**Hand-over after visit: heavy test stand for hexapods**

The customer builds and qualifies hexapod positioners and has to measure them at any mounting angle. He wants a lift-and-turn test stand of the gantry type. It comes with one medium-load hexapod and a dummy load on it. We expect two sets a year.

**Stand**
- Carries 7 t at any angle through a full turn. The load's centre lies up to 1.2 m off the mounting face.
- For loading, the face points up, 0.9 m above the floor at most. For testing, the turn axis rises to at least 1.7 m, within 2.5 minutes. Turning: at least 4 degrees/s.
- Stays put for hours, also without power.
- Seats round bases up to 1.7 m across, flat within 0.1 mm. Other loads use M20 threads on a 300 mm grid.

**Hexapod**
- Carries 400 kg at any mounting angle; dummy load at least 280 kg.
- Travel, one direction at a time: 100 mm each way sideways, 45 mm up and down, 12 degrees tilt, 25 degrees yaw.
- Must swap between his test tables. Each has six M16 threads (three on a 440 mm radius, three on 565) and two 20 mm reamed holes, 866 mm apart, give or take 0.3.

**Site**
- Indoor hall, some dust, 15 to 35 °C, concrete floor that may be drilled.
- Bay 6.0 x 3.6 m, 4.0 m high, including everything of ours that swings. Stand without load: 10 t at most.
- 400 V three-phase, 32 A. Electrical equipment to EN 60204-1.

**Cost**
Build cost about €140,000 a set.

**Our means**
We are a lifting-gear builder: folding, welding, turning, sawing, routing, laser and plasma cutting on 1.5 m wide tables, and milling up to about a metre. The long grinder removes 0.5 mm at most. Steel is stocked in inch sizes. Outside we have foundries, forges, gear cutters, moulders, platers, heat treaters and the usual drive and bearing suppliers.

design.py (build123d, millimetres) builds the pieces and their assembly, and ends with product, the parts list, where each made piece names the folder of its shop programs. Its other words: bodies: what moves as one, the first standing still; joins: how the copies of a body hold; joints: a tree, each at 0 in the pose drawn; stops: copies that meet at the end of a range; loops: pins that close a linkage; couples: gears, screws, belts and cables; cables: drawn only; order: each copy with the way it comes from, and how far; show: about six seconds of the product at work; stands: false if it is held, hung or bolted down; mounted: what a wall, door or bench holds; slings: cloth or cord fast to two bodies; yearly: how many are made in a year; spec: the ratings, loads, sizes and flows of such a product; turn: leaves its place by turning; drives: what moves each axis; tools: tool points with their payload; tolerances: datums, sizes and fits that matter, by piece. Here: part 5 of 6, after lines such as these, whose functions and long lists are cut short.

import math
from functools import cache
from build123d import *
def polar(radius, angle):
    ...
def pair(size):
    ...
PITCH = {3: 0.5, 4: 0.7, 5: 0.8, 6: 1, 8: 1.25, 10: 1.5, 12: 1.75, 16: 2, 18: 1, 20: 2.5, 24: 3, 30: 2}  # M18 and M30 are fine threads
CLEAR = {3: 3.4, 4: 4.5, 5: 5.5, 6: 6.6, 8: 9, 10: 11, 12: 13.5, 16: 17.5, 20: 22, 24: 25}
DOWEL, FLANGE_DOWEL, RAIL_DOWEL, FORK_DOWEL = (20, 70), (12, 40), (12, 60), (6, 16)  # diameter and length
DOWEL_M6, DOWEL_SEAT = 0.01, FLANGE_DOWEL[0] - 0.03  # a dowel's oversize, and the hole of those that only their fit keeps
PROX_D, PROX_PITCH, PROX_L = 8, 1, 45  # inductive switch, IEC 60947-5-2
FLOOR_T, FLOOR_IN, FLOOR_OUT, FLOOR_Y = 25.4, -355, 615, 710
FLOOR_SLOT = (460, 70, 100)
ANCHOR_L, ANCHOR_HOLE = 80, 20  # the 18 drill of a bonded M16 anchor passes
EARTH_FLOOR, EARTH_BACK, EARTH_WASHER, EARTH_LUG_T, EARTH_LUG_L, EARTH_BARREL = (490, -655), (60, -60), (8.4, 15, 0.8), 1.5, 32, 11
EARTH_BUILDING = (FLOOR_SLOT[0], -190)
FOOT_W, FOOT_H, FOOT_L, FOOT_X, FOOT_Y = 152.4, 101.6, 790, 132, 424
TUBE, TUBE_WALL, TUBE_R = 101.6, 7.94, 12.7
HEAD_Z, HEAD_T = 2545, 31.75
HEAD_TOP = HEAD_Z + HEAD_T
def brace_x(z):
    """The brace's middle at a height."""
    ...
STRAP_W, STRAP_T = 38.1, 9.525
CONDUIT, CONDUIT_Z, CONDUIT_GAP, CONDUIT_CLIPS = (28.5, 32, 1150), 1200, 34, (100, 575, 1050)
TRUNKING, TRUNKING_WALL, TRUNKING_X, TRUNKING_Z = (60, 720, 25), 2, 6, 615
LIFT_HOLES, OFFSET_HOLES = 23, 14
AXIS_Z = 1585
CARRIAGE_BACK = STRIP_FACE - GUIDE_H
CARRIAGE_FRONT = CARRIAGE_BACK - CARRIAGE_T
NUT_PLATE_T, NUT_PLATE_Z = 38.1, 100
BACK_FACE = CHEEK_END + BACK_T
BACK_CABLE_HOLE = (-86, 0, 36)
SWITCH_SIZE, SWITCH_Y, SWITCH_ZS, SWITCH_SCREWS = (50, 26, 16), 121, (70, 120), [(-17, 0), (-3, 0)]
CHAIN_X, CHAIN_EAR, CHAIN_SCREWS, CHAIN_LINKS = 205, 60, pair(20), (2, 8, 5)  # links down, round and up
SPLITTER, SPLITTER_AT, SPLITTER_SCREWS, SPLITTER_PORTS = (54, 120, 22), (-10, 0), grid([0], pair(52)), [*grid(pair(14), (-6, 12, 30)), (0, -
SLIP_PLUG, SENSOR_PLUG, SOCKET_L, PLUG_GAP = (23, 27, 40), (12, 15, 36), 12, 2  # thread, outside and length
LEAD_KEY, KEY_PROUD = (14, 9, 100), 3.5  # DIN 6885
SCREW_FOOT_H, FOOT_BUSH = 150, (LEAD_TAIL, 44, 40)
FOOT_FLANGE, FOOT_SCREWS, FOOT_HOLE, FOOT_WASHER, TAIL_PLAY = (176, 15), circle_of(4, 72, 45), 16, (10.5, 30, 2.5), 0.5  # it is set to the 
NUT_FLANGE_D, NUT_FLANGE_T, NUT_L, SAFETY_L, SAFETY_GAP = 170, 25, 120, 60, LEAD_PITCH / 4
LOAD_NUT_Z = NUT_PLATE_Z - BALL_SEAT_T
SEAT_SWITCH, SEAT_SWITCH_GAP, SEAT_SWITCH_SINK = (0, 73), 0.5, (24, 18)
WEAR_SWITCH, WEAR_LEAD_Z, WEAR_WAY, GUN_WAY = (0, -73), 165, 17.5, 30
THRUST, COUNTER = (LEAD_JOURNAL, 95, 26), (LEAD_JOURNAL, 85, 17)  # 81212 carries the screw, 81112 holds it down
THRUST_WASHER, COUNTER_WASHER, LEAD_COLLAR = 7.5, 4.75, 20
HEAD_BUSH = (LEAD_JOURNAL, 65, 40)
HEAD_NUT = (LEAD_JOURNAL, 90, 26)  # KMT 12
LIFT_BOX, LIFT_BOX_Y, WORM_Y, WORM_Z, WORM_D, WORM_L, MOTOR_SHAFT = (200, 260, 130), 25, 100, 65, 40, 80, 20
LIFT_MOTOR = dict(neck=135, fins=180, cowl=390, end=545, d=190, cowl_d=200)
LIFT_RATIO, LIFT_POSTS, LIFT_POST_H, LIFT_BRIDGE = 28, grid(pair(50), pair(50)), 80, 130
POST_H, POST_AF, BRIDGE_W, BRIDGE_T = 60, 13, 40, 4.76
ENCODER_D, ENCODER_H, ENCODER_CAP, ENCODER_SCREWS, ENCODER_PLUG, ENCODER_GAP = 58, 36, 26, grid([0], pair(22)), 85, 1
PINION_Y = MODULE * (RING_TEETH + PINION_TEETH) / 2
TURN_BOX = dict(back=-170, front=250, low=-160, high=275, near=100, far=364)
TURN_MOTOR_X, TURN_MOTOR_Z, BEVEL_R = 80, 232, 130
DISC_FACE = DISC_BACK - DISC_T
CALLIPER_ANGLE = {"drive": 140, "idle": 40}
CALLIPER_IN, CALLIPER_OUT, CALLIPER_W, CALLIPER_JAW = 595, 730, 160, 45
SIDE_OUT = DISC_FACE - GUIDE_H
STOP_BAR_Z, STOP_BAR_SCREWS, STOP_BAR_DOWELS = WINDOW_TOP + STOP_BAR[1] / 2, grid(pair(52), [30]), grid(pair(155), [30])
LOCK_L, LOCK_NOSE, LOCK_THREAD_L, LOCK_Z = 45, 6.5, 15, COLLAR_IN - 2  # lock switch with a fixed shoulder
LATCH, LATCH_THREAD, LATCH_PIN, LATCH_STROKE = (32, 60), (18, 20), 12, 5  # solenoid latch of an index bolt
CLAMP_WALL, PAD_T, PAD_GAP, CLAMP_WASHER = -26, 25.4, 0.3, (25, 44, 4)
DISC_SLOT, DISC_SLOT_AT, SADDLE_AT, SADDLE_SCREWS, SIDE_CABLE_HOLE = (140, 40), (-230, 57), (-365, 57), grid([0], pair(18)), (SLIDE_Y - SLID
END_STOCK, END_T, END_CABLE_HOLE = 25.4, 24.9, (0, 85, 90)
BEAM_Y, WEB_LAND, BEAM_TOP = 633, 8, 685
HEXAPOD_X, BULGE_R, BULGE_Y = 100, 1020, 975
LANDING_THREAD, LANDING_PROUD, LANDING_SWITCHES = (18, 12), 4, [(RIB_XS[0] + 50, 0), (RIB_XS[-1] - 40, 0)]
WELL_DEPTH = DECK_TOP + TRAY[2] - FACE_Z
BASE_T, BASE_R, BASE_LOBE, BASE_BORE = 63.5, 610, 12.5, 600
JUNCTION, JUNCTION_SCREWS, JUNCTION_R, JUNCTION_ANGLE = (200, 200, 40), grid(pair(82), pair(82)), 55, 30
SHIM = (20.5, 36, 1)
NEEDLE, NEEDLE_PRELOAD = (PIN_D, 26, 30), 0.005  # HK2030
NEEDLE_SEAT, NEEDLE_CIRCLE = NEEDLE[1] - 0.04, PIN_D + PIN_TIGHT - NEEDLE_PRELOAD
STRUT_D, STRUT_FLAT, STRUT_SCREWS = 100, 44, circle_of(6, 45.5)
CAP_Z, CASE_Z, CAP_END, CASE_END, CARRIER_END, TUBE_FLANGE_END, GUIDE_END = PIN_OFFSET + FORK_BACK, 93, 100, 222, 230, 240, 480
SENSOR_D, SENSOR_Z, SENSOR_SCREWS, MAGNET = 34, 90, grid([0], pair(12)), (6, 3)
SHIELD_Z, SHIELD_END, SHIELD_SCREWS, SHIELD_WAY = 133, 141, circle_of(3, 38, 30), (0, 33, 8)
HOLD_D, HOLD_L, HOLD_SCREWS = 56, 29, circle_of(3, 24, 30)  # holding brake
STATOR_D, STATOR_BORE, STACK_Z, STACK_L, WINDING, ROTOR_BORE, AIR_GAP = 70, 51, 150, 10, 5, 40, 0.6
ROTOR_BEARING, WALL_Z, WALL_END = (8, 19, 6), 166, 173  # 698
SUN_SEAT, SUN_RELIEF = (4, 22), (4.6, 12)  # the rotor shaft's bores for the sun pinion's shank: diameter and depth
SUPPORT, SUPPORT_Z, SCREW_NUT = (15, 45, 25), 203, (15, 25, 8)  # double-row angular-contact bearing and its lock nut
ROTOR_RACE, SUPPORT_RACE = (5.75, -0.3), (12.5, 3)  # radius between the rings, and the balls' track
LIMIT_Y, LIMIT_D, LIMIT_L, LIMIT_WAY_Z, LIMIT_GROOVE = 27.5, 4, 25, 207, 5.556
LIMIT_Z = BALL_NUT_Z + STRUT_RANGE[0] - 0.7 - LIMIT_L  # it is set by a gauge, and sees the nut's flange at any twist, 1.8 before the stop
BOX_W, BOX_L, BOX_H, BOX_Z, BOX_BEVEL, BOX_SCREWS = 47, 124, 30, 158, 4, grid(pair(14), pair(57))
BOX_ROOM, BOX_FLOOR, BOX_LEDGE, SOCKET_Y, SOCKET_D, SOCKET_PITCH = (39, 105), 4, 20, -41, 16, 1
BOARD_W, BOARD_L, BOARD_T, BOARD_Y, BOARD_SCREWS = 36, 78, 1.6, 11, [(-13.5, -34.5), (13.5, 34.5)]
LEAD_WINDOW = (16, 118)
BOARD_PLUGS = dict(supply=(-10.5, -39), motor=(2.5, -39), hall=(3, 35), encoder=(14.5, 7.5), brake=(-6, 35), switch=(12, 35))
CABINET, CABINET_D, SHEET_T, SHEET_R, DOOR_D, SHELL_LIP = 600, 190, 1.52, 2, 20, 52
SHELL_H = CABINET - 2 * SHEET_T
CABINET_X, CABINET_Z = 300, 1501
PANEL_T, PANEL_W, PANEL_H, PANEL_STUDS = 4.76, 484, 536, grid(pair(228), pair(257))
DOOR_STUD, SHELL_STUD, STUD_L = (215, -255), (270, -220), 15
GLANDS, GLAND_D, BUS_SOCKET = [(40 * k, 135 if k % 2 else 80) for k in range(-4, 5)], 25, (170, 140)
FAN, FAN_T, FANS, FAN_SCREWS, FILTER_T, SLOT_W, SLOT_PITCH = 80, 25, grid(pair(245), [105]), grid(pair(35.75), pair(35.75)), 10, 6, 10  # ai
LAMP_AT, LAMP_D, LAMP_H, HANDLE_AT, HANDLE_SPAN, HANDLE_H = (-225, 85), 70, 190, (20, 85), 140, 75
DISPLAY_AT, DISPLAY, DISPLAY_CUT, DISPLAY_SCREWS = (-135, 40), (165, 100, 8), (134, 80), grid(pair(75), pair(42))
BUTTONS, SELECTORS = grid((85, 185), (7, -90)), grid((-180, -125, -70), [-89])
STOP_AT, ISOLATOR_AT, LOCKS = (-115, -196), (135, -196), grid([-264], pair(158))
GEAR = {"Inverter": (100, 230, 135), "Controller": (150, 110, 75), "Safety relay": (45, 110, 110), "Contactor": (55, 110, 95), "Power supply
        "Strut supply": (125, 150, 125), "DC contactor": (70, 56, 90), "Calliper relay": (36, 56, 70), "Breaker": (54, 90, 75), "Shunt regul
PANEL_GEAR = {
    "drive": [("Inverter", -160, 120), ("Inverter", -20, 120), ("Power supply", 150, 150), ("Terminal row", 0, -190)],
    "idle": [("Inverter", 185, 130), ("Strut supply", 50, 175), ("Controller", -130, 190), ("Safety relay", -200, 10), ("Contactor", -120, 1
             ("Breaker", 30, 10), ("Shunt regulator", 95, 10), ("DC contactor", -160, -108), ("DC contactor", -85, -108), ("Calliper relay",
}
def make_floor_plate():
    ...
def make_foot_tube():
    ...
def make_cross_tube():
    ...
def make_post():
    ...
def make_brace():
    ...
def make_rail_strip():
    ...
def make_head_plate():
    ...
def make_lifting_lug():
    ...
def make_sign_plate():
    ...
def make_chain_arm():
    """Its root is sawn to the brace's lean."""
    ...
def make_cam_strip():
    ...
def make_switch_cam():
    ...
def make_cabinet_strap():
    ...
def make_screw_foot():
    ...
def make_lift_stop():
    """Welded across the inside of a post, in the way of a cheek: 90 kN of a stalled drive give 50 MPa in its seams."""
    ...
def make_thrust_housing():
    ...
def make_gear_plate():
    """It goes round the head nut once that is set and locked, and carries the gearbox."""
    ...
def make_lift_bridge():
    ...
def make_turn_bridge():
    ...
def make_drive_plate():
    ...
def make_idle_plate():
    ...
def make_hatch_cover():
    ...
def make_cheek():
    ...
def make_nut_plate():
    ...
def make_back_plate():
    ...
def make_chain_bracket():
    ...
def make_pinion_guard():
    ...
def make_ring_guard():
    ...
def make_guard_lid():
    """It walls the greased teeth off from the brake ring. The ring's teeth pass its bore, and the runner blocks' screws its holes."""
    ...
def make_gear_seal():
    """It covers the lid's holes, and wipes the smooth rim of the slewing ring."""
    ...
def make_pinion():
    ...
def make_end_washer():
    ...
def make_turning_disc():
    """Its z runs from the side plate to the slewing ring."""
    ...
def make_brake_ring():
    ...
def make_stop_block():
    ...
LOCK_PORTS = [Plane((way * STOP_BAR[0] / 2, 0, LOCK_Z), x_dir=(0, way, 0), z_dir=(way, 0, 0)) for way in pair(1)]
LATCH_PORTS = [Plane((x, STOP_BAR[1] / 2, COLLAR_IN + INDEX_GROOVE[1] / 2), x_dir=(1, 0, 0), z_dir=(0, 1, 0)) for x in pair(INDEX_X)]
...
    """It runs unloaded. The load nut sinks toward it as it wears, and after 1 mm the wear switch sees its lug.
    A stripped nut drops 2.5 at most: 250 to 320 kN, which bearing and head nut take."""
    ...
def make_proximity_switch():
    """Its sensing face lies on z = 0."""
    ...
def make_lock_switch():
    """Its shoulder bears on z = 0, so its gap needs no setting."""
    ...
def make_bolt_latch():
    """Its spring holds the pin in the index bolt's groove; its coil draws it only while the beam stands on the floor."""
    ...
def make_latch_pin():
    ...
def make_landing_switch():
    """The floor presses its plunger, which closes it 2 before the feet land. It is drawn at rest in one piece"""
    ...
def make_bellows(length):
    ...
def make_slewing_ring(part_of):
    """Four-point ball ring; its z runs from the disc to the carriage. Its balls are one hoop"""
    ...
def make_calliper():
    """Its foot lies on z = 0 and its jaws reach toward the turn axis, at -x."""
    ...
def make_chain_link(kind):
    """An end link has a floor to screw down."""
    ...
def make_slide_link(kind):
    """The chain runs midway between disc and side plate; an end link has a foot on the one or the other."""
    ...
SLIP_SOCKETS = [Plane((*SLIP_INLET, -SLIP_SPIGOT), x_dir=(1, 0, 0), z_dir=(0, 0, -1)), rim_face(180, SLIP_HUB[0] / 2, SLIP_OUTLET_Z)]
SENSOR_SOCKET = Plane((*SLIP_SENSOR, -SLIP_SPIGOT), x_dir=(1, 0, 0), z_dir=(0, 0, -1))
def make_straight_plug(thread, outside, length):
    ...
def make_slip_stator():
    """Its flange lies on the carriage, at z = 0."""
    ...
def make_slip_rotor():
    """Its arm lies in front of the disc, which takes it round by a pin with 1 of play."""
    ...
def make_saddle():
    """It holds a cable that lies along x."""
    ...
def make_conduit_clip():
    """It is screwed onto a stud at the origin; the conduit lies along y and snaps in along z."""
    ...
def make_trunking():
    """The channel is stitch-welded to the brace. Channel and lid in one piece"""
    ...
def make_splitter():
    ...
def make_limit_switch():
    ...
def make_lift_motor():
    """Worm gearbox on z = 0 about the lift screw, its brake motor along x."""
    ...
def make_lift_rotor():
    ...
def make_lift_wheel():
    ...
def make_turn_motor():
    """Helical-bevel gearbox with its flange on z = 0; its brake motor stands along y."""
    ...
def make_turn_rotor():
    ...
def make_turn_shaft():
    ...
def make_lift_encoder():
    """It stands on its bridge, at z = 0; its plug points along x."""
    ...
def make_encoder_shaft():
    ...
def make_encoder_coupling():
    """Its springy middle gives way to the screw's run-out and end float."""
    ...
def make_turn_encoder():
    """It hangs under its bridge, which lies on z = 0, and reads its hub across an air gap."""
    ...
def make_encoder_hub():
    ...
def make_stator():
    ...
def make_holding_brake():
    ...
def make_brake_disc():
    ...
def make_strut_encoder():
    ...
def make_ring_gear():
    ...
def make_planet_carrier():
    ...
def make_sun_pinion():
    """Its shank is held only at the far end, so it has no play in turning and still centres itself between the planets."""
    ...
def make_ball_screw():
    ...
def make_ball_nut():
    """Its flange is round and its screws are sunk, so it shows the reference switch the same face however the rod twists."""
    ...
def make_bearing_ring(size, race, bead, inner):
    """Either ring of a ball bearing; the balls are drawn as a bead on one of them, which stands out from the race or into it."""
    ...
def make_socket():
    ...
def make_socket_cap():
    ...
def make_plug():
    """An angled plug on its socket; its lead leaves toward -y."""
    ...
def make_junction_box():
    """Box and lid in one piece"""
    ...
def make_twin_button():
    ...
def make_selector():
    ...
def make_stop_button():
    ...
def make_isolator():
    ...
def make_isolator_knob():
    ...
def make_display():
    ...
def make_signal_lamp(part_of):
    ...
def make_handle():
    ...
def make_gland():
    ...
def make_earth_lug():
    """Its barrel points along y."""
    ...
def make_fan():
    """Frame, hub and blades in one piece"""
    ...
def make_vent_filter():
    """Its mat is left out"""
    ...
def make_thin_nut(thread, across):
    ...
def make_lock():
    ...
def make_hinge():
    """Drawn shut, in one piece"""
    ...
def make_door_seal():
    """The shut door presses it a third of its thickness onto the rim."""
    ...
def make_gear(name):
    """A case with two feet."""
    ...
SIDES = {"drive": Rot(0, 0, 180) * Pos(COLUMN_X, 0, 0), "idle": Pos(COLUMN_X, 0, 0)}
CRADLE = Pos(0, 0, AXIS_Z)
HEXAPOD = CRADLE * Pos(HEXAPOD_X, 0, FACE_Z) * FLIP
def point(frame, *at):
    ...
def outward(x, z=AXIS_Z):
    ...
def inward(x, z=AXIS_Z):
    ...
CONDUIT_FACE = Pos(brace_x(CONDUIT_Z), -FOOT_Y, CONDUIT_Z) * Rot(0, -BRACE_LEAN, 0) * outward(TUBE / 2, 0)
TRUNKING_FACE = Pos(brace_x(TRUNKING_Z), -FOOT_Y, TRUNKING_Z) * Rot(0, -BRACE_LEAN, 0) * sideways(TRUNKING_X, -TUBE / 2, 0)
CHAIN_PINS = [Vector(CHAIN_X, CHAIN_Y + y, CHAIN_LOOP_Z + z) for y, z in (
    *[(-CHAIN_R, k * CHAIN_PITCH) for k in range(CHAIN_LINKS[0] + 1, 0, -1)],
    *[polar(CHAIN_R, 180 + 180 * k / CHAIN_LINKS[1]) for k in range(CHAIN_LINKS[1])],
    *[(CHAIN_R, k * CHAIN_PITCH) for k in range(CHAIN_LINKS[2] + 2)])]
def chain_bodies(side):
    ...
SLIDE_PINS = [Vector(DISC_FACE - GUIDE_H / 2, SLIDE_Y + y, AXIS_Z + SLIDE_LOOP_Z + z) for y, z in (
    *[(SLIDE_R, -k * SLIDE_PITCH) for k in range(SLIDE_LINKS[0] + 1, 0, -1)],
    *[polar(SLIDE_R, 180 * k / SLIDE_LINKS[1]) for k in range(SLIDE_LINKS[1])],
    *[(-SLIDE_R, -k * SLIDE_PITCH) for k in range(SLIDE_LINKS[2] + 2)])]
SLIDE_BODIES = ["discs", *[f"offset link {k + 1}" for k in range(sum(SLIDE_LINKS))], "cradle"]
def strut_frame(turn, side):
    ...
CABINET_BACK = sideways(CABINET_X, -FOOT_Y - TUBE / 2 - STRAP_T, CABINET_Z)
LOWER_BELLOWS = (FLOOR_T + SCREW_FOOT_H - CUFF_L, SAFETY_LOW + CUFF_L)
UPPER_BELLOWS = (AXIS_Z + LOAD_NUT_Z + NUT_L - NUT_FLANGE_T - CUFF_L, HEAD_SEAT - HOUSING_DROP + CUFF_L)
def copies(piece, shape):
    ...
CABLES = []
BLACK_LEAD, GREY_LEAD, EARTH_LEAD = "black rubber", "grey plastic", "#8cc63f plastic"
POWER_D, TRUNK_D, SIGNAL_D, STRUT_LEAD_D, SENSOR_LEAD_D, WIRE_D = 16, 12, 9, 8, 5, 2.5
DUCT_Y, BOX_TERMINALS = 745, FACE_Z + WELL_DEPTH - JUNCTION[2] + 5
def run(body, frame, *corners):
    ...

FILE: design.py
def cable(d, finish, *runs):
    """Straight from corner to corner, with bends of a little over three diameters."""
    corners = [corner for part in runs for corner in part]
    legs = [b - a for (_, a), (_, b) in zip(corners, corners[1:])]
    through = [(*corners[0], legs[0])]
    for k, ((body, at), before, after) in enumerate(zip(corners[1:], legs, legs[1:])):
        room = min(before.length * (0.98 if k == 0 else 0.49), after.length * (0.98 if k == len(legs) - 2 else 0.49))
        back = min(3.3 * d * math.tan(math.radians(before.get_angle(after) / 2)), room)
        through += [(body, at - before.normalized() * back, before), (body, at + after.normalized() * back, after)] if back > 0.5 else [(body, at, after)]
    through.append((*corners[-1], legs[-1]))
    CABLES.append({"d": d, "finish": finish, "through": [[body, [round(c, 2) for c in at], [round(c, 4) for c in way.normalized()]] for body, at, way in through]})


def gear_face(side, name, number=0, x=0, y=0):
    """A terminal on the front of a piece of switchgear, in the cabinet."""
    _, u, v = [gear for gear in PANEL_GEAR[side] if gear[0] == name][number]
    return u + x, v + y, SHEET_T + PANEL_T + GEAR[name][2]


def out_of_cabinet(side, gland, drop, aside=0):
    """From the terminal row through a gland, to a height below it; aside where two share a gland."""
    x, z = GLANDS[gland]
    start = gear_face(side, "Terminal row", x=x, y=-15)
    return run("frame", SIDES[side] * CABINET_BACK, start, (x, start[1], z + aside), (x, drop - CABINET_Z, z + aside))


def up_the_chain(side, lane, height):
    pins = [(pin.X + lane, pin.Y, pin.Z) for pin in CHAIN_PINS]
    bodies = chain_bodies(side)
    return [*run("frame", SIDES[side], (pins[0][0], pins[0][1] - 110, height - 150), (pins[0][0], pins[0][1] - 80, height), (*pins[0][:2], height)),
            *[corner for body, pin in zip(bodies[1:], pins[1:]) for corner in run(body, SIDES[side], pin)]]


def up_the_conduit(lane):
    return [tuple((CONDUIT_FACE * Pos(lane, along, CONDUIT_GAP)).position) for along in (-120, CONDUIT[2] + 70)]


def down_the_trunking(lane):
    return [tuple((TRUNKING_FACE * Pos(lane, -along, TRUNKING[2] / 2)).position) for along in pair(TRUNKING[1] / 2 + 40)]


def into_the_box(side, lane):
    """Along the beam from one end, and down through the tray into the junction box."""
    x, way_z = (SIDES[side].inverse() * HEXAPOD).position.X + 10, AXIS_Z + END_CABLE_HOLE[1]
    return run("cradle", SIDES[side], (x, lane, way_z), (x, lane, AXIS_Z + BOX_TERMINALS))

def wire_column(side):
    column, cabinet_y = SIDES[side], -FOOT_Y - TUBE / 2 - STRAP_T - GLANDS[0][1]
    on_carriage = lambda *corners: run("carriages", column, *corners)
    leg_y = CHAIN_PINS[-1].Y
    box_y, box_z = WORM_Y - LIFT_MOTOR["d"] * 0.4 - 40, LIFT_BOX_Z + WORM_Z
    encoder_z = LEAD_TOP + LIFT_POST_H + BRIDGE_T + ENCODER_H / 2
    motor_way, encoder_way = up_the_conduit(-5), up_the_conduit(8.5)
    cable(POWER_D, GREY_LEAD, out_of_cabinet(side, 5, 960), run("frame", column, (motor_way[0][0] + 9, -FOOT_Y - 115, 960), (motor_way[0][0] + 9, motor_way[0][1], 960), *motor_way,
                                                                (385, box_y - 60, HEAD_Z - 70), (390, box_y, HEAD_Z + 20), (390, box_y, box_z - 25), (331, box_y, box_z - 25)))
    cable(SIGNAL_D, GREY_LEAD, out_of_cabinet(side, 4, 930, -SIGNAL_D / 2 if side == "idle" else 0), run("frame", column, (brace_x(930) + 110, -FOOT_Y - 100, 930), (encoder_way[0][0] + 12, encoder_way[0][1], 930), *encoder_way,
                                                                 (360, -300, HEAD_Z - 50), (360, -250, HEAD_TOP + 60), (190, -60, encoder_z - 60), (160, 0, encoder_z), (ENCODER_PLUG, 0, encoder_z)))
    ports = [(BACK_FACE + SPLITTER[2] + 8, SPLITTER_AT[0] + y, AXIS_Z + SPLITTER_AT[1] + z) for y, z in SPLITTER_PORTS]
    over = lambda port, x: [(x, *port[1:]), port]
    cable(TRUNK_D, GREY_LEAD, out_of_cabinet(side, 2, 1085), up_the_chain(side, 15, 1235), on_carriage((CHAIN_X + 15, leg_y, AXIS_Z - 130), *over(ports[6], CHAIN_X + 25)))
    for z, port in zip(SWITCH_ZS, ports[3:5]):
        tail = (BACK_FACE + SWITCH_SIZE[2] / 2, SWITCH_Y - SWITCH_SIZE[0] / 2, AXIS_Z + z)
        cable(SENSOR_LEAD_D, BLACK_LEAD, on_carriage(tail, (tail[0], tail[1] - 25, tail[2]), (200, tail[1] - 45, tail[2]), *over(port, 200)))
    (y0, z0), (y1, z1) = (polar(r, CALLIPER_ANGLE[side]) for r in (CALLIPER_OUT, CALLIPER_OUT + 40))
    beside = math.copysign(355, y1)
    cable(SIGNAL_D, BLACK_LEAD, out_of_cabinet(side, 3, 1085), up_the_chain(side, 27, 1235),
          on_carriage((CHAIN_X + 27, leg_y, AXIS_Z + 330), (190, beside, AXIS_Z + z1), (-130, beside, AXIS_Z + z1), (-130, y1, AXIS_Z + z1), (CARRIAGE_FRONT - 40, y1, AXIS_Z + z1), (CARRIAGE_FRONT - 40, y0, AXIS_Z + z0)))
    for at, face, port, x in ((WEAR_SWITCH, LOAD_NUT_Z - NUT_FLANGE_T, ports[2], 215), (SEAT_SWITCH, NUT_PLATE_Z + SEAT_SWITCH_GAP, ports[5], 230)):
        cable(SENSOR_LEAD_D, BLACK_LEAD, on_carriage((*at, AXIS_Z + face + PROX_L), (*at, AXIS_Z + WEAR_LEAD_Z), (x, at[1], AXIS_Z + WEAR_LEAD_Z), *over(port, x)))
    flat_x, bar_z, way_z = SIDE_OUT + 4, AXIS_Z + STOP_BAR_Z, AXIS_Z + END_CABLE_HOLE[1]
    for way, switch, latch in zip(pair(1), LOCK_PORTS, LATCH_PORTS):
        x, y = SIDE_OUT + LOCK_Z, switch.origin.X + way * 10
        cable(SENSOR_LEAD_D, BLACK_LEAD, run("cradle", column, (x, y, bar_z), (x, y + way * 22, bar_z), (flat_x, y + way * 22, bar_z + 150), (flat_x, way * 22, way_z)), into_the_box(side, way * 22))
        x, y, z = SIDE_OUT + latch.origin.Z, latch.origin.X, bar_z + latch.origin.Y + LATCH[1]
        cable(SENSOR_LEAD_D, BLACK_LEAD, run("cradle", column, (x, y, z), (x, y, z + 20), (flat_x, way * 90, z + 55), (flat_x, way * 15, way_z)), into_the_box(side, way * 15))
    x, y, z = (column.inverse() * CRADLE * Pos(*LANDING_SWITCHES[side == "idle"], BEAM_TOP - LANDING_THREAD[1])).position
    cable(SENSOR_LEAD_D, BLACK_LEAD, run("cradle", column, (x, y, z), (x, y, z - 40), (x, 28, z - 140), (x, 28, way_z)), into_the_box(side, 28))
    barrel = EARTH_WASHER[2] + EARTH_BARREL / 2
    lug = (BACK_FACE + barrel, EARTH_BACK[0], AXIS_Z + EARTH_BACK[1] - EARTH_LUG_L)
    cable(SIGNAL_D, EARTH_LEAD, out_of_cabinet(side, 1, 1070), up_the_chain(side, 1, 1235), on_carriage((CHAIN_X + 1, leg_y, lug[2] - 75), (*lug[:2], lug[2] - 45), lug))
    x, y, z = EARTH_FLOOR[0], EARTH_FLOOR[1] + EARTH_LUG_L, FLOOR_T + barrel
    to_floor_stud = [(x, y + 75, 160), (x, y + 45, z), (x, y, z)]
    x, y = EARTH_BUILDING[0], EARTH_BUILDING[1] + EARTH_LUG_L
    cable(SIGNAL_D, EARTH_LEAD, run("frame", column, (x, y, z), (x, y + 25, z), (x, y + 65, 90), (x, -25, 90), (x, -25, 2)))
    power = [out_of_cabinet(side, 0, 1085), up_the_chain(side, -15, 1235)]
    if side == "drive":
        gearbox = column * outward(CARRIAGE_BACK) * Pos(PINION_Y, 0)
        x, face = TURN_MOTOR_X, TURN_MOTOR_Z + 130
        cable(POWER_D, BLACK_LEAD, *power, on_carriage((CHAIN_X - 15, leg_y, AXIS_Z - 30), (CHAIN_X - 10, 300, AXIS_Z + 260)), run("carriages", gearbox, (x, 335, face + 5), (x, 410, face + 5)))
        cable(TRUNK_D, BLACK_LEAD, run("carriages", gearbox, (x + 51, 698, face - 10), (x + 120, 698, face - 10), (x + 150, 532, face + 2), (x + 81, 532, face + 2)))
        cable(SENSOR_LEAD_D, BLACK_LEAD, run("carriages", gearbox, (-ENCODER_D / 2, 0, TURN_BOX["far"] + 48), (-250, 0, TURN_BOX["far"] + 48)), on_carriage((245, 60, AXIS_Z - 10), *over(ports[0], 245)))
        cable(SIGNAL_D, EARTH_LEAD, out_of_cabinet(side, 8, 1100), run("frame", column, *down_the_trunking(18), *to_floor_stud))
        return
    cable(SIGNAL_D, EARTH_LEAD, out_of_cabinet(side, 4, 1020, SIGNAL_D / 2), run("frame", column, (480, -555, 870), (555, -425, 350), *to_floor_stud))  # beside the mains cable
    hole_y, hub = BACK_CABLE_HOLE[0], inward(CARRIAGE_FRONT)
    stator, rotor, sensor = (point(hub * socket.location, 0, 0, PLUG_GAP + plug[2]) for socket, plug in zip((*SLIP_SOCKETS, SENSOR_SOCKET), (SLIP_PLUG, SLIP_PLUG, SENSOR_PLUG)))
    cable(POWER_D, GREY_LEAD, *power, on_carriage((CHAIN_X - 15, leg_y, AXIS_Z - 150), (CHAIN_X + 60, hole_y, AXIS_Z - 110), (CHAIN_X + 60, hole_y, AXIS_Z), (-50, hole_y, AXIS_Z), (stator[0] + 35, *stator[1:]), stator))
    cable(SENSOR_LEAD_D, BLACK_LEAD, on_carriage(sensor, (sensor[0] + 35, *sensor[1:]), (-50, hole_y, AXIS_Z + 13), (245, hole_y, AXIS_Z + 13), *over(ports[0], 245)))
    # From the slip ring the hexapod's cable runs in a loop, which lets the slip ring come out; then behind the disc, past the track of stop bar and index bolts, through the slot,
    # flat under the rail and into the offset's chain
    rotor_x, flat_x, slot_z = rotor[0], DISC_FACE - POWER_D / 2, AXIS_Z + DISC_SLOT_AT[1]
    loop, side_y, side_z = [(rotor_x, y, AXIS_Z + z) for y, z in ((170, 0), (170, 170), (-30, 170))], SIDE_CABLE_HOLE[0], END_CABLE_HOLE[1]
    cable(POWER_D, GREY_LEAD, run("discs", column, rotor, *loop, (rotor_x, -110, slot_z), (rotor_x, DISC_SLOT_AT[0] + 50, slot_z), (flat_x, DISC_SLOT_AT[0] - 35, slot_z),
                                  (flat_x, -480, slot_z), (flat_x, -480, slot_z + 110)),
          *[run(body, column, tuple(pin)) for body, pin in zip(SLIDE_BODIES, SLIDE_PINS)],
          run("cradle", column, (SLIDE_PINS[-1].X, side_y, AXIS_Z + side_z)),
          run("cradle", CRADLE, (1330, side_y, side_z), (1130, 0, side_z), (HEXAPOD_X, 0, side_z), (HEXAPOD_X, 0, BOX_TERMINALS)))
    cable(POWER_D, BLACK_LEAD, out_of_cabinet(side, 8, 1000), run("frame", column, (FLOOR_SLOT[0] + 110, cabinet_y + 150, 400), (FLOOR_SLOT[0] + 110, -250, 200), (FLOOR_SLOT[0], 0, 130), (FLOOR_SLOT[0], 0, 2)))


def wire_link():
    """Power and signals from cabinet to cabinet, down the braces and along the floor behind the stand."""
    low, floor = FLOOR_T + 9, POWER_D / 2
    for gland, lane in ((6, 0), (7, 20)):
        down, duct = down_the_trunking(lane - 18), DUCT_Y + lane
        cable(POWER_D, GREY_LEAD, out_of_cabinet("drive", gland, 1110), run("frame", SIDES["drive"], *down, (415 + lane, -560, 150), (350 + lane, -duct, low + 20), (200, -duct, floor)),
              run("frame", SIDES["idle"], (400, duct, floor), (FLOOR_OUT + 40 + lane, duct, floor), (FLOOR_OUT + 40 + lane, -500, floor), (FLOOR_OUT + 30 + lane, -540, 160 + lane), *down[::-1]),
              out_of_cabinet("idle", gland, 1110)[::-1])


def wire_cabinet(side):
    frame, face = SIDES[side] * CABINET_BACK, lambda *a, **k: gear_face(side, *a, **k)
    row = lambda x: face("Terminal row", x=x, y=18)
    behind = lambda at, depth: (*at, CABINET_D + DOOR_D - depth)

    def bridge(d, a, b, z=175):
        cable(d, GREY_LEAD, run("frame", frame, a, (*a[:2], z), (*b[:2], z), b))

    for x, z in FANS:
        fan = (x - math.copysign(36, x), FAN_T - SHELL_H / 2, z + 25)
        cable(SENSOR_LEAD_D, GREY_LEAD, run("frame", frame, face("Terminal row", x=fan[0], y=-15), (fan[0], face("Terminal row", y=-15)[1], fan[2]), fan))
    barrel = EARTH_WASHER[2] + EARTH_BARREL / 2
    for (x, y), z, bar_x in ((SHELL_STUD, SHEET_T + barrel, 212), (DOOR_STUD, CABINET_D + DOOR_D - SHEET_T - barrel, 185)):
        bar = face("Terminal row", x=bar_x)
        cable(SENSOR_LEAD_D, EARTH_LEAD, run("frame", frame, (x, y + EARTH_LUG_L, z), (x, y + 110, z), (x + 10, y + 110, 85), (*bar[:2], 85), bar))
    if side == "drive":
        for number, x in enumerate((-170, -30)):
            bridge(SIGNAL_D, row(x), face("Inverter", number, -20, -90))
            bridge(SIGNAL_D, row(x + 45), face("Inverter", number, 25, -90))
            bridge(SENSOR_LEAD_D, row(x + 22), face("Inverter", number, 2, -90))  # bus, safe torque off and safe direction
        bridge(SIGNAL_D, row(130), face("Power supply", x=-20, y=-50))
        bridge(SIGNAL_D, row(175), face("Power supply", x=25, y=-50))
        return
    bridge(SIGNAL_D, row(165), face("Inverter", x=-20, y=-90))
    bridge(SIGNAL_D, row(210), face("Inverter", x=25, y=-90))
    bridge(SIGNAL_D, row(10), face("Strut supply", x=-40, y=-50), 160)
    bridge(SIGNAL_D, face("Strut supply", x=-5, y=-50), face("DC contactor", 1, 20, 15), 165)
    bridge(SIGNAL_D, face("DC contactor", 1, -20, 15), face("DC contactor", 0, 20, 15), 130)
    bridge(SIGNAL_D, face("DC contactor", 0, 0, -15), row(-160), 130)
    bridge(SENSOR_LEAD_D, row(-65), face("DC contactor", 1, 20, -15), 120)  # the callipers' 24 V and the struts' enable line
    bridge(SENSOR_LEAD_D, face("DC contactor", 1, -20, -15), face("DC contactor", 0, 20, -15), 120)
    bridge(SENSOR_LEAD_D, face("DC contactor", 0, -20, -15), row(-200), 120)  # the enable line goes on by itself,
    bridge(SENSOR_LEAD_D, face("DC contactor", 0, 20, 0), face("Calliper relay", x=-8), 112)  # and the callipers' line through their own relay
    bridge(SENSOR_LEAD_D, face("Calliper relay", x=4, y=-18), row(-6), 100)
    bridge(WIRE_D, face("Safety relay", x=12, y=-1), face("Calliper relay", x=8, y=18), 144)
    bridge(SIGNAL_D, row(-140), face("Safety relay", x=-12, y=-25), 160)  # its 24 V, the limit and seat switches, and the safety inputs of the other two inverters
    bridge(SENSOR_LEAD_D, face("Safety relay", x=10, y=45), face("Inverter", x=-30, y=-50), 170)
    bridge(SENSOR_LEAD_D, face("Safety relay", x=-10, y=45), face("Controller", x=-68, y=-25), 135)
    bridge(SENSOR_LEAD_D, face("Safety relay", x=10, y=33), face("Contactor", 1, -15, 20), 142)
    bridge(SENSOR_LEAD_D, face("Controller", x=60, y=20), face("Inverter", x=-30, y=80), 160)
    for number in range(2):
        bridge(WIRE_D, face("Safety relay", x=12, y=-25 + 12 * number), face("DC contactor", number, 0, 18), 138)
    bridge(SIGNAL_D, row(-25), face("Contactor", 1, 15, -40), 135)
    bridge(SIGNAL_D, face("Contactor", 0, 0, 40), face("Contactor", 1, 0, 40), 135)
    bridge(SIGNAL_D, row(110), behind((ISOLATOR_AT[0] + 5, ISOLATOR_AT[1] - 3), 60), 100)
    bridge(SIGNAL_D, behind((ISOLATOR_AT[0] - 5, ISOLATOR_AT[1] + 3), 60), face("Breaker", y=30), 120)
    bridge(SIGNAL_D, face("Breaker", x=-12, y=-30), face("Contactor", 0, 0, -40), 128)
    bridge(SIGNAL_D, face("Breaker", x=12, y=-30), row(75), 110)
    bridge(SIGNAL_D, row(45), face("Shunt regulator", y=-35), 145)
    bridge(SENSOR_LEAD_D, behind(STOP_AT, 42), face("Safety relay", y=-40), 142)
    bridge(SENSOR_LEAD_D, face("Safety relay", y=20), face("Contactor", 0, -15, 20), 135)
    bridge(SENSOR_LEAD_D, row(-215), face("Controller", x=-60, y=-40), 150)
    bridge(SENSOR_LEAD_D, behind(DISPLAY_AT, 35), face("Controller", y=-40), 152)
    for k, at in enumerate([*BUTTONS, *SELECTORS]):
        bridge(WIRE_D, behind(at, 42), face("Controller", x=60 - 8 * k, y=-20), 156 - 3 * (k % 4))
    common = [*SELECTORS, BUTTONS[1], BUTTONS[0], BUTTONS[2], BUTTONS[3]]  # 24 V from one contact block to the next
    ends = [row(-185), *[behind((x + step, y - 5), 42) for x, y in common for step in pair(5)]]
    for a, b in zip(ends[::2], ends[1::2]):
        bridge(WIRE_D, a, b, 146)
    cable(SENSOR_LEAD_D, GREY_LEAD, run("frame", frame, (LAMP_AT[0], CABINET / 2 - 20, LAMP_AT[1]), (LAMP_AT[0], 250, LAMP_AT[1]), (-190, 215, 115), (-150, 215, 115), face("Controller", x=-20, y=25)))


def wire_strut(n, turn, side):
    frame, case = strut_frame(turn, side), f"strut {n} housing"
    base, socket_z = HEXAPOD * Rot(0, 0, turn), BOX_Z + SOCKET_Y
    plug_y, outlet_z = STRUT_FLAT + BOX_H + 16, JUNCTION[2] + 16 - WELL_DEPTH
    out_of_the_well = [(*polar(r, side * JUNCTION_ANGLE), z) for r, z in ((JUNCTION_R + 18, outlet_z), (100, outlet_z), (165, BASE_T))]
    cable(STRUT_LEAD_D, BLACK_LEAD, run("cradle", base, *out_of_the_well, (150, side * 215, BASE_T)),
          run(case, frame, (side * 90, plug_y, socket_z), (side * 18, plug_y, socket_z)))  # the bow lets the strut swing
    board, window, socket, lane = STRUT_FLAT + BOX_LEDGE - BOARD_T, LEAD_WINDOW[1], STRUT_FLAT + BOX_H - 8, STRUT_FLAT + 2.5
    plug = {name: (x, board - 4, BOX_Z + BOARD_Y + y) for name, (x, y) in BOARD_PLUGS.items()}
    wire = lambda *corners, d=WIRE_D: cable(d, BLACK_LEAD, run(case, frame, *corners))
    upright = lambda name: [plug[name], (plug[name][0], lane, plug[name][2])]
    wire(plug["supply"], (*plug["supply"][:2], socket_z - 8), (0, plug["supply"][1] - 6, socket_z - 4), (0, socket, socket_z - 4))
    wire(plug["motor"], (*plug["motor"][:2], window - 3), (1, SHIELD_WAY[1], window - 3), (1.3, SHIELD_WAY[1] - 2, STACK_Z - WINDING - 2.5))
    wire(*upright("hall"), (-1.5, lane, window + 4), (-1.5, SHIELD_WAY[1], window + 4), (-1.3, SHIELD_WAY[1] - 2, STACK_Z - WINDING - 2.5))
    wire(*upright("brake"), (-5, lane, window), (-5, math.sqrt(HOLD_D**2 / 4 - 25), window))
    wire(*upright("encoder"), (5, lane, window + 1), (5, 35, window + 1), (5, 35, CAP_END + 2), (0, 11, CAP_END + 2), (0, 11, SENSOR_Z + 3))
    for x in pair(0.6):  # reference switch
        wire(*[(u + x, y, z) for u, y, z in upright("switch")], (x, lane, LIMIT_WAY_Z), (x, LIMIT_Y, LIMIT_WAY_Z), (x, LIMIT_Y, LIMIT_Z), d=1.1)


for side in SIDES:
    wire_column(side)
    wire_cabinet(side)
wire_link()
for n, where in enumerate(STRUTS, 1):
    wire_strut(n, *where)


if __name__ == "__main__":
    assembly = Compound(children=[
        *copies("Floor plate", make_floor_plate()),  # Floor plate
        *copies("Post", make_post()),  # Post
        *copies("Screw foot", make_screw_foot()),  # Screw foot
        *copies("Rail strip", make_rail_strip()),  # Rail strip
        *copies("Cross tube", make_cross_tube()),  # Cross tube
        *copies("Foot tube", make_foot_tube()),  # Foot tube
        *copies("Cam strip", make_cam_strip()),  # Cam strip
        *copies("Switch cam", make_switch_cam()),  # Switch cam
        *copies("Brace", make_brace()),  # Brace
        *copies("Head plate", make_head_plate()),  # Head plate
        *copies("Chain arm", make_chain_arm()),  # Chain arm
        *copies("Lifting lug", make_lifting_lug()),  # Lifting lug
        *copies("Sign plate", make_sign_plate()),  # Sign plate
        *copies("Cabinet strap", make_cabinet_strap()),  # Cabinet strap
        *copies("Weld stud", make_ring(0, 8, STUD_L)),  # Weld stud
        *copies("Conduit clip", make_conduit_clip()),  # Conduit clip
        *copies("Conduit", make_ring(*CONDUIT)),  # Conduit
        *copies("Trunking", make_trunking()),  # Trunking
        *copies("Anchor stud", make_ring(0, 16, ANCHOR_L)),  # Anchor stud
        *copies("Washer", make_ring(17, 30, 3)),  # Washer
        *copies("Clamp washer", make_ring(*CLAMP_WASHER)),  # Clamp washer
        *copies("Nut", make_nut(16)),  # Nut
        *copies("Earth washer", make_ring(*EARTH_WASHER)),  # Earth washer
        *copies("Earth lug", make_earth_lug()),  # Earth lug
        *copies("Foot bush", make_ring(*FOOT_BUSH)),  # Foot bush
        *copies("Foot washer", make_ring(*FOOT_WASHER)),  # Foot washer
        *copies("Lift rail", make_rail(LIFT_HOLES)),  # Lift rail
        *copies("Lift block", make_runner_block(12)),  # Lift block
        *copies("Lift stop", make_lift_stop()),  # Lift stop
        *copies("Drive plate", make_drive_plate()),  # Drive plate
        *copies("Cheek", make_cheek()),  # Cheek
        *copies("Nut plate", make_nut_plate()),  # Nut plate
        *copies("Ring guard", make_ring_guard()),  # Ring guard
        *copies("Pinion guard", make_pinion_guard()),  # Pinion guard
        *copies("Guard lid", make_guard_lid()),  # Guard lid
        *copies("Gear seal", make_gear_seal()),  # Gear seal
        *copies("Hatch cover", make_hatch_cover()),  # Hatch cover
        *copies("Grease nipple", make_grease_nipple()),  # Grease nipple
        *copies("Turn shaft", make_turn_shaft()),  # Turn shaft
        *copies("Turn motor", make_turn_motor()),  # Turn motor
        *copies("Turn rotor", make_turn_rotor()),  # Turn rotor
        *copies("Flange dowel", make_dowel(*FLANGE_DOWEL)),  # Flange dowel
        *copies("Pinion", make_pinion()),  # Pinion
        *copies("End washer", make_end_washer()),  # End washer
        *copies("Standoff", make_standoff(POST_H)),  # Standoff
        *copies("Turn bridge", make_turn_bridge()),  # Turn bridge
        *copies("Encoder hub", make_encoder_hub()),  # Encoder hub
        *copies("Turn encoder", make_turn_encoder()),  # Turn encoder
        *copies("Load nut", make_load_nut()),  # Load nut
        *copies("Safety nut", make_safety_nut()),  # Safety nut
        *copies("Wear switch", make_proximity_switch()),  # Wear switch
        *copies("Seat switch", make_proximity_switch()),  # Seat switch
        *copies("Ball washer", make_spherical_washer(cup=False)),  # Ball washer
        *copies("Cup washer", make_spherical_washer(cup=True)),  # Cup washer
        *copies("Guide screw", make_shoulder_screw()),  # Guide screw
        *copies("Switch nut", make_thin_nut(PROX_D, 13)),  # Switch nut
        *copies("Lower bellows", make_bellows(LOWER_BELLOWS[1] - LOWER_BELLOWS[0])),  # Lower bellows
        *copies("Upper bellows", make_bellows(UPPER_BELLOWS[1] - UPPER_BELLOWS[0])),  # Upper bellows
        *copies("Lead screw", make_lead_screw()),  # Lead screw
        *copies("Thrust housing", make_thrust_housing()),  # Thrust housing
        *copies("Head bush", make_ring(HEAD_BUSH[0] + 0.08, *HEAD_BUSH[1:])),  # Head bush
        *copies("Counter race", make_ring(COUNTER[0] + 2, COUNTER[1], COUNTER[2] - COUNTER_WASHER)),  # Counter race
        *copies("Counter washer", make_ring(COUNTER[0], COUNTER[1] - 1, COUNTER_WASHER)),  # Counter washer
        *copies("Thrust race", make_ring(THRUST[0] + 2, THRUST[1], THRUST[2] - THRUST_WASHER)),  # Thrust race
        *copies("Thrust washer", make_ring(THRUST[0], THRUST[1] - 1, THRUST_WASHER)),  # Thrust washer
        *copies("Head nut", make_lock_nut(*HEAD_NUT)),  # Head nut
        *copies("Gear plate", make_gear_plate()),  # Gear plate
        *copies("Lift key", make_key(*LEAD_KEY)),  # Lift key
        *copies("Lift motor", make_lift_motor()),  # Lift motor
        *copies("Lift rotor", make_lift_rotor()),  # Lift rotor
        *copies("Lift wheel", make_lift_wheel()),  # Lift wheel
        *copies("Lift bridge", make_lift_bridge()),  # Lift bridge
        *copies("Lift standoff", make_standoff(LIFT_POST_H)),  # Lift standoff
        *copies("Lift encoder", make_lift_encoder()),  # Lift encoder
        *copies("Encoder shaft", make_encoder_shaft()),  # Encoder shaft
        *copies("Encoder coupling", make_encoder_coupling()),  # Encoder coupling
        *copies("Back plate", make_back_plate()),  # Back plate
        *copies("Chain bracket", make_chain_bracket()),  # Chain bracket
        *copies("Limit switch", make_limit_switch()),  # Limit switch
        *copies("Splitter", make_splitter()),  # Splitter
        *copies("Chain foot", make_chain_link("fixed")),  # Chain foot
        *copies("Chain link", make_chain_link("link")),  # Chain link
        *copies("Chain head", make_chain_link("moving")),  # Chain head
        *copies("Toothed inner ring", make_slewing_ring("inner")),  # Toothed inner ring
        *copies("Toothed outer ring", make_slewing_ring("toothed")),  # Toothed outer ring
        *copies("Turning disc", make_turning_disc()),  # Turning disc
        *copies("Brake ring", make_brake_ring()),  # Brake ring
        *copies("Offset block", make_runner_block(CLEAR[10], pinned=True)),  # Offset block
        *copies("Floating block", make_runner_block(CLEAR[10])),  # Floating block
        *copies("Block dowel", make_dowel(*FLANGE_DOWEL, DOWEL_M6)),  # Block dowel
        *copies("Rail dowel", make_dowel(*RAIL_DOWEL, DOWEL_M6)),  # Rail dowel
        *copies("Calliper", make_calliper()),  # Calliper
        *copies("Side plate", make_side_plate()),  # Side plate
        *copies("Offset rail", make_rail(OFFSET_HOLES, pinned=True)),  # Offset rail

        *copies("Floating rail", make_rail(OFFSET_HOLES)),  # Floating rail
        *copies("Stop bar", make_stop_bar()),  # Stop bar
        *copies("Keeper plate", make_keeper_plate()),  # Keeper plate
        *copies("Stop block", make_stop_block()),  # Stop block
        *copies("Clamp block", make_clamp_block()),  # Clamp block
        *copies("Clamp jaw", make_clamp_jaw()),  # Clamp jaw
        *copies("Index bolt", make_index_bolt()),  # Index bolt
        *copies("Index bush", make_index_bush()),  # Index bush
        *copies("Lock switch", make_lock_switch()),  # Lock switch
        *copies("Bolt latch", make_bolt_latch()),  # Bolt latch
        *copies("Latch pin", make_latch_pin()),  # Latch pin
        *copies("Clamp pad", make_clamp_pad()),  # Clamp pad
        *copies("Idle plate", make_idle_plate()),  # Idle plate
        *copies("Plain inner ring", make_slewing_ring("inner")),  # Plain inner ring
        *copies("Plain outer ring", make_slewing_ring("plain")),  # Plain outer ring
        *copies("Slip ring stator", make_slip_stator()),  # Slip ring stator
        *copies("Slip ring rotor", make_slip_rotor()),  # Slip ring rotor
        *copies("Slip ring plug", make_straight_plug(*SLIP_PLUG)),  # Slip ring plug
        *copies("Encoder plug", make_straight_plug(*SENSOR_PLUG)),  # Encoder plug
        *copies("Cable saddle", make_saddle()),  # Cable saddle
        *copies("Offset chain foot", make_slide_link("fixed")),  # Offset chain foot
        *copies("Offset chain link", make_slide_link("link")),  # Offset chain link
        *copies("Offset chain head", make_slide_link("moving")),  # Offset chain head
        *copies("Deck", make_deck()),  # Deck
        *copies("Deck wing", make_deck_wing()),  # Deck wing
        *copies("Mounting face", make_mounting_face()),  # Mounting face
        *copies("Face wing", make_face_wing()),  # Face wing
        *copies("Face bed", make_face_bed()),  # Face bed
        *copies("Box tray", make_box_tray()),  # Box tray
        *copies("Beam rib", make_beam_rib()),  # Beam rib
        *copies("Beam web", make_beam_web()),  # Beam web
        *copies("Beam end", make_beam_end()),  # Beam end
        *copies("Facet", make_facet()),  # Facet
        *copies("Gusset", make_gusset()),  # Gusset
        *copies("Beam back", make_beam_back()),  # Beam back
        *copies("Beam foot", make_beam_foot()),  # Beam foot
        *copies("Landing switch", make_landing_switch()),  # Landing switch
        *copies("End shim", make_end_shim()),  # End shim
        *copies("Beam pin", make_beam_pin()),  # Beam pin
        *copies("Pin flag", make_pin_flag()),  # Pin flag
        *copies("Dowel", make_dowel(*DOWEL)),  # Dowel
        *copies("Junction box", make_junction_box()),  # Junction box
        *copies("Base plate", make_base_plate()),  # Base plate
        *copies("Diamond pin", make_diamond_pin()),  # Diamond pin
        *copies("Fork dowel", make_dowel(*FORK_DOWEL)),  # Fork dowel
        *copies("Platform", make_platform()),  # Platform
        *copies("Fork", make_fork()),  # Fork
        *copies("Drive housing", make_drive_housing()),  # Drive housing
        *copies("Rotor bearing inner", make_bearing_ring(ROTOR_BEARING, *ROTOR_RACE, True)),  # Rotor bearing inner
        *copies("Rotor bearing outer", make_bearing_ring(ROTOR_BEARING, *ROTOR_RACE, False)),  # Rotor bearing outer
        *copies("Strut stator", make_stator()),  # Strut stator
        *copies("Rotor shaft", make_rotor_shaft()),  # Rotor shaft
        *copies("Strut rotor", make_ring(ROTOR_BORE, STATOR_BORE - 2 * AIR_GAP, STACK_L + 1)),  # Strut rotor
        *copies("Bearing shield", make_bearing_shield()),  # Bearing shield
        *copies("Wave washer", make_wave_washer()),  # Wave washer
        *copies("Holding brake", make_holding_brake()),  # Holding brake
        *copies("Brake disc", make_brake_disc()),  # Brake disc
        *copies("Encoder magnet", make_ring(0, *MAGNET)),  # Encoder magnet
        *copies("End cap", make_end_cap()),  # End cap
        *copies("Strut encoder", make_strut_encoder()),  # Strut encoder
        *copies("Push tube", make_push_tube()),  # Push tube
        *copies("Guide band", make_guide_band()),  # Guide band
        *copies("Ball screw", make_ball_screw()),  # Ball screw
        *copies("Ball nut", make_ball_nut()),  # Ball nut
        *copies("Bearing carrier", make_bearing_carrier()),  # Bearing carrier
        *copies("Reference switch", make_ring(0, LIMIT_D, LIMIT_L)),  # Reference switch
        *copies("Screw bearing inner", make_bearing_ring(SUPPORT, *SUPPORT_RACE, True)),  # Screw bearing inner
        *copies("Screw bearing outer", make_bearing_ring(SUPPORT, *SUPPORT_RACE, False)),  # Screw bearing outer
        *copies("Screw nut", make_lock_nut(*SCREW_NUT)),  # Screw nut
        *copies("Planet carrier", make_planet_carrier()),  # Planet carrier
        *copies("Sun pinion", make_sun_pinion()),  # Sun pinion
        *copies("Ring gear", make_ring_gear()),  # Ring gear
        *copies("Guide tube", make_guide_tube()),  # Guide tube
        *copies("Guide bush", make_guide_bush()),  # Guide bush
        *copies("Wiper", make_wiper()),  # Wiper
        *copies("Circlip", make_circlip()),  # Circlip
        *copies("Collar", make_collar()),  # Collar
        *copies("Centre block", make_centre_block()),  # Centre block
        *copies("Needle bearing", make_ring(NEEDLE_CIRCLE, *NEEDLE[1:])),  # Needle bearing
        *copies("Joint shim", make_ring(*SHIM)),  # Joint shim
        *copies("Joint pin", make_joint_pin()),  # Joint pin
        *copies("Pin cap", make_pin_cap()),  # Pin cap
        *copies("Driver box", make_driver_box()),  # Driver box
        *copies("Socket", make_socket()),  # Socket
        *copies("Driver board", make_driver_board()),  # Driver board
        *copies("Plug", make_plug()),  # Plug
        *copies("Spacer", make_spacer()),  # Spacer
        *copies("Adapter", make_adapter()),  # Adapter
        *copies("Load disc", make_load_disc()),  # Load disc
        *copies("Cabinet shell", make_cabinet_shell()),  # Cabinet shell
        *copies("Clinch nut", make_clinch_nut()),  # Clinch nut
        *copies("Earth stud", make_ring(0, 8, STUD_L)),  # Earth stud
        *copies("Earth nut", make_nut(8)),  # Earth nut
        *copies("Gland plate", make_gland_plate()),  # Gland plate
        *copies("Plain roof", make_plain_roof()),  # Plain roof
        *copies("Inverter panel", make_inverter_panel()),  # Inverter panel
        *copies("Inverter", make_gear("Inverter")),  # Inverter
        *copies("Power supply", make_gear("Power supply")),  # Power supply
        *copies("Terminal row", make_gear("Terminal row")),  # Terminal row
        *copies("Gland", make_gland()),  # Gland
        *copies("Gland nut", make_thin_nut(GLAND_D, 30)),  # Gland nut
        *copies("Fan", make_fan()),  # Fan
        *copies("Vent filter", make_vent_filter()),  # Vent filter
        *copies("Seal strip", make_seal_strip()),  # Seal strip
        *copies("Seal rim", make_seal_rim()),  # Seal rim
        *copies("Door seal", make_door_seal()),  # Door seal
        *copies("Panel nut", make_nut(8)),  # Panel nut
        *copies("Socket nut", make_thin_nut(SOCKET_D, 19)),  # Socket nut
        *copies("Socket cap", make_socket_cap()),  # Socket cap
        *copies("Plain door", make_plain_door()),  # Plain door
        *copies("Hinge", make_hinge()),  # Hinge
        *copies("Tapping screw 4.2x9.5", make_tapping_screw()),  # Tapping screw 4.2x9.5
        *copies("Door lock", make_lock()),  # Door lock
        *copies("Lamp roof", make_lamp_roof()),  # Lamp roof
        *copies("Control panel", make_control_panel()),  # Control panel
        *copies("Controller", make_gear("Controller")),  # Controller
        *copies("Safety relay", make_gear("Safety relay")),  # Safety relay
        *copies("Contactor", make_gear("Contactor")),  # Contactor
        *copies("DC contactor", make_gear("DC contactor")),  # DC contactor
        *copies("Calliper relay", make_gear("Calliper relay")),  # Calliper relay
        *copies("Strut supply", make_gear("Strut supply")),  # Strut supply
        *copies("Breaker", make_gear("Breaker")),  # Breaker
        *copies("Shunt regulator", make_gear("Shunt regulator")),  # Shunt regulator
        *copies("Lamp foot", make_signal_lamp("foot")),  # Lamp foot
        *copies("Lamp light", make_signal_lamp("light")),  # Lamp light
        *copies("Lamp cap", make_signal_lamp("cap")),  # Lamp cap
        *copies("Button nut", make_thin_nut(22, 26)),  # Button nut
        *copies("Handle", make_handle()),  # Handle
        *copies("Control door", make_control_door()),  # Control door
        *copies("Twin button", make_twin_button()),  # Twin button
        *copies("Selector", make_selector()),  # Selector
        *copies("Stop button", make_stop_button()),  # Stop button
        *copies("Isolator", make_isolator()),  # Isolator
        *copies("Isolator knob", make_isolator_knob()),  # Isolator knob
        *copies("Display", make_display()),  # Display
        *copies("Cap screw M3x6", make_cap_screw(3, 6)),  # Cap screw M3x6
        *copies("Cap screw M3x8", make_cap_screw(3, 8)),  # Cap screw M3x8
        *copies("Cap screw M3x12", make_cap_screw(3, 12)),  # Cap screw M3x12
        *copies("Cap screw M3x30", make_cap_screw(3, 30)),  # Cap screw M3x30
        *copies("Cap screw M3x35", make_cap_screw(3, 35)),  # Cap screw M3x35
        *copies("Cap screw M4x10", make_cap_screw(4, 10)),  # Cap screw M4x10
        *copies("Cap screw M4x12", make_cap_screw(4, 12)),  # Cap screw M4x12
        *copies("Cap screw M4x20", make_cap_screw(4, 20)),  # Cap screw M4x20
        *copies("Cap screw M4x25", make_cap_screw(4, 25)),  # Cap screw M4x25
        *copies("Cap screw M4x30", make_cap_screw(4, 30)),  # Cap screw M4x30
        *copies("Cap screw M6x12", make_cap_screw(6, 12)),  # Cap screw M6x12
        *copies("Cap screw M6x16", make_cap_screw(6, 16)),  # Cap screw M6x16
        *copies("Cap screw M6x20", make_cap_screw(6, 20)),  # Cap screw M6x20
        *copies("Cap screw M6x25", make_cap_screw(6, 25)),  # Cap screw M6x25
        *copies("Cap screw M6x35", make_cap_screw(6, 35)),  # Cap screw M6x35
        *copies("Cap screw M8x12", make_cap_screw(8, 12)),  # Cap screw M8x12
        *copies("Cap screw M8x16", make_cap_screw(8, 16)),  # Cap screw M8x16
        *copies("Cap screw M10x25", make_cap_screw(10, 25)),  # Cap screw M10x25
        *copies("Cap screw M10x30", make_cap_screw(10, 30)),  # Cap screw M10x30
        *copies("Cap screw M10x45", make_cap_screw(10, 45)),  # Cap screw M10x45
        *copies("Cap screw M10x150", make_cap_screw(10, 150)),  # Cap screw M10x150
        *copies("Cap screw M12x35", make_cap_screw(12, 35)),  # Cap screw M12x35
        *copies("Cap screw M12x40", make_cap_screw(12, 40)),  # Cap screw M12x40
        *copies("Cap screw M12x45", make_cap_screw(12, 45)),  # Cap screw M12x45
        *copies("Cap screw M16x60", make_cap_screw(16, 60)),  # Cap screw M16x60
        *copies("Cap screw M16x80", make_cap_screw(16, 80)),  # Cap screw M16x80
        *copies("Cap screw M16x90", make_cap_screw(16, 90)),  # Cap screw M16x90
        *copies("Countersunk screw M5x12", make_countersunk_screw(5, 12)),  # Countersunk screw M5x12
        *copies("Countersunk screw M10x25", make_countersunk_screw(10, 25)),  # Countersunk screw M10x25
        *copies("Countersunk screw M16x60", make_countersunk_screw(16, 60)),  # Countersunk screw M16x60
        *copies("Countersunk screw M16x100", make_countersunk_screw(16, 100)),  # Countersunk screw M16x100
        *copies("Hex bolt M8x12", make_hex_bolt(8, 12)),  # Hex bolt M8x12
        *copies("Hex bolt M8x16", make_hex_bolt(8, 16)),  # Hex bolt M8x16
        *copies("Hex bolt M10x25", make_hex_bolt(10, 25)),  # Hex bolt M10x25
        *copies("Hex bolt M16x35", make_hex_bolt(16, 35)),  # Hex bolt M16x35
        *copies("Hex bolt M16x40", make_hex_bolt(16, 40)),  # Hex bolt M16x40
        *copies("Hex bolt M16x50", make_hex_bolt(16, 50)),  # Hex bolt M16x50
        *copies("Hex bolt M16x100", make_hex_bolt(16, 100)),  # Hex bolt M16x100
        *copies("Hex bolt M20x65", make_hex_bolt(20, 65)),  # Hex bolt M20x65
        *copies("Hex bolt M20x70", make_hex_bolt(20, 70)),  # Hex bolt M20x70
        *copies("Hex bolt M24x160", make_hex_bolt(24, 160)),  # Hex bolt M24x160
        *copies("Set screw M4x5", make_set_screw(4, 5)),  # Set screw M4x5
        *copies("Set screw M4x8", make_set_screw(4, 8)),  # Set screw M4x8
    ])


# ================================================================ the product
BLUE, ORANGE, SILVER, GREY = "#2b86cc paint", "#f59c14 paint", "#c4c7cc paint", "#d9dadc paint"
S355, C45, ALUMINIUM, SHEET = "structural steel S355", "steel C45", "aluminium 6061-T6", "steel DC01"
MADE = {
    (S355, BLUE): ["Floor plate", "Foot tube", "Cross tube", "Post", "Brace", "Rail strip", "Head plate", "Lifting lug", "Sign plate", "Chain arm", "Cam strip", "Switch cam", "Cabinet strap", "Screw foot", "Lift stop"],
    (S355, ORANGE): ["Drive plate", "Idle plate", "Cheek", "Nut plate", "Back plate", "Chain bracket", "Pinion guard", "Ring guard", "Guard lid", "Turning disc", "Stop block", "Stop bar", "Keeper plate", "Clamp block", "Clamp jaw",
                     "Side plate", "Deck", "Deck wing", "Beam web", "Beam back", "Beam rib", "Beam end", "Facet", "Gusset", "Beam foot", "Pin flag", "Clamp pad", "Hatch cover", "Box tray"],
    (S355, "steel"): ["Mounting face", "Face wing"],
    (S355, "zinc steel"): ["Lift bridge", "Turn bridge", "Gear plate"],
    (S355, GREY): ["Load disc"],
    (C45, "steel"): ["Brake ring", "Bearing shield", "Rotor shaft"],
    (C45, "blackened steel"): ["Thrust housing", "End washer"],
    (C45, "chrome"): ["Push tube"],
    (C45, "zinc steel"): ["Beam pin"],
    ("case-hardening steel 16MnCr5", "steel"): ["Pinion", "Joint pin"],
    ("alloy steel 42CrMo4", "blackened steel"): ["Fork", "Index bush"],
    ("alloy steel 42CrMo4", "nickel"): ["Centre block", "Index bolt"],
    ("stainless steel 303", "stainless steel"): ["Pin cap"],
    ("phosphor bronze", "bronze"): ["Guide bush"],
    (ALUMINIUM, "aluminium"): ["Base plate", "Platform", "Spacer", "Adapter", "End cap", "Drive housing", "Bearing carrier", "Guide tube", "Collar", "Driver box", "Inverter panel", "Control panel"],
    (SHEET, GREY): ["Cabinet shell", "Gland plate", "Plain roof", "Lamp roof", "Seal strip", "Seal rim", "Control door", "Plain door"],
    (SHEET, "steel"): ["End shim"],
    ("rubber NBR", "black rubber"): ["Gear seal"],
    ("FR4", "green"): ["Driver board"],
    ("alloy steel 42CrMo4", "steel"): ["Diamond pin"],
}


def thread(male, d, start, end, pitch=None):
    return {"male": male, "d": d, "pitch": pitch or PITCH[d], "from": list(start), "to": list(end)}


def tapped(d, points, z0, z1):
    return [thread(False, d, (*p, z0), (*p, z1)) for p in points]


def on_axis(male, d, pitch, z0, z1):
    return [thread(male, d, (0, 0, z0), (0, 0, z1), pitch)]


def socket_thread(face, plug):
    return thread(True, plug[0], face.offset(PLUG_GAP).origin, face.offset(SOCKET_L).origin, 1)


def bought(name, finish="steel", grams=None, threads=None, material="steel", **more):
    return {"bought": name, "finish": finish, "material": material, **({"grams": grams} if grams else {}), **({"threads": threads} if threads else {}), **more}


LIFT_UNIT = "worm gearbox 28 to 1, centres 100, 600 N m, with hollow shaft and brake motor 400 V 3 kW 1430 rpm 20 N m"
SAME_JIG = "; each pair of locating holes is drilled and reamed from the jig of the mating plate"
TURN_UNIT = "helical-bevel gearbox 250 to 1 with brake motor 400 V 2.2 kW 1430 rpm 14.7 N m, separate fan and splined output shaft" + SAME_JIG
LEAD_UNIT = "lead screw Tr 70 x 10, ends machined, with bronze load nut, its PTFE-faced spherical washers and safety nut"
BALL_UNIT = "ball screw 20 x 5, ends machined, with preloaded flanged nut, 15.2 kN"
REDUCER_UNIT = f"planetary reducer 10 to 1, low backlash, component set 78, its sun on a ground shank of {SUN_SEAT[0]} s6"
MOTOR_UNIT = "frameless torque motor 70 x 10, bore 40, 0.75 N m, wound for 48 V, 5 A and 2400 rpm, Hall sensors"
BRAKE_UNIT = "spring-applied brake 1 N m, 48 V 9 W, 56 x 29"
ENCODER_UNIT = "absolute multi-turn rotary encoder 58, 24 V, solid shaft 10"
TURN_ENCODER_UNIT = "absolute multi-turn magnetic rotary encoder 58, 24 V, contactless hub 10, air gap 1"
SLIP_UNIT = "slip ring 110, 48 V, three ways of 40 A and eight of 5 A for bus and signals, with sockets and a built-in absolute encoder 24 V"
LATCH_UNIT = "solenoid locking bolt 24 V 10 W, M18 x 1, pin 12, stroke 5, locked by its spring, with position contact"
LAMP_UNIT, ISOLATOR_UNIT = "signal lamp 70 with buzzer, 24 V 2 W", "main switch 400 V 32 A, lockable"
TOOTHED_UNIT, PLAIN_UNIT = "four-point ball slewing ring 800, sealed, 157 teeth of module 6" + SAME_JIG, "four-point ball slewing ring 800, sealed, without teeth" + SAME_JIG
THRUST_UNIT, SUPPORT_UNIT = "axial cylindrical roller bearing 60 x 95 x 26, 137 kN, 365 kN static", "double-row angular-contact bearing 15 x 45 x 25, preloaded"
CHAIN_UNIT = "cable chain 76 x 40, radius 200, with end links"
SLIDE_UNIT = "cable chain 30 x 26, radius 75, with end links"
COUNTER_UNIT = "axial cylindrical roller bearing 60 x 85 x 17, 80 kN, 300 kN static"
PROX_THREAD = on_axis(True, PROX_D, PROX_PITCH, PROX_L, 0)
PANEL_THREAD = on_axis(True, 22, 1.5, 0, -20)
BOUGHT = {
    "Anchor stud": bought("bonded anchor stud M16, the part above the floor", "zinc steel", 126, on_axis(True, 16, 2, ANCHOR_L, 0)),
    "Washer": {"bought": "ISO7089 M16"},
    "Clamp washer": {"bought": "ISO7089 M24"},
    "Foot washer": bought("large washer ISO 7093 M10, 30 x 2.5", "zinc steel", 12),
    "Guide screw": bought("shoulder screw ISO 7379 16 x 60, M12, class 12.9", "blackened steel", 140, on_axis(True, 12, None, -4, -18)),
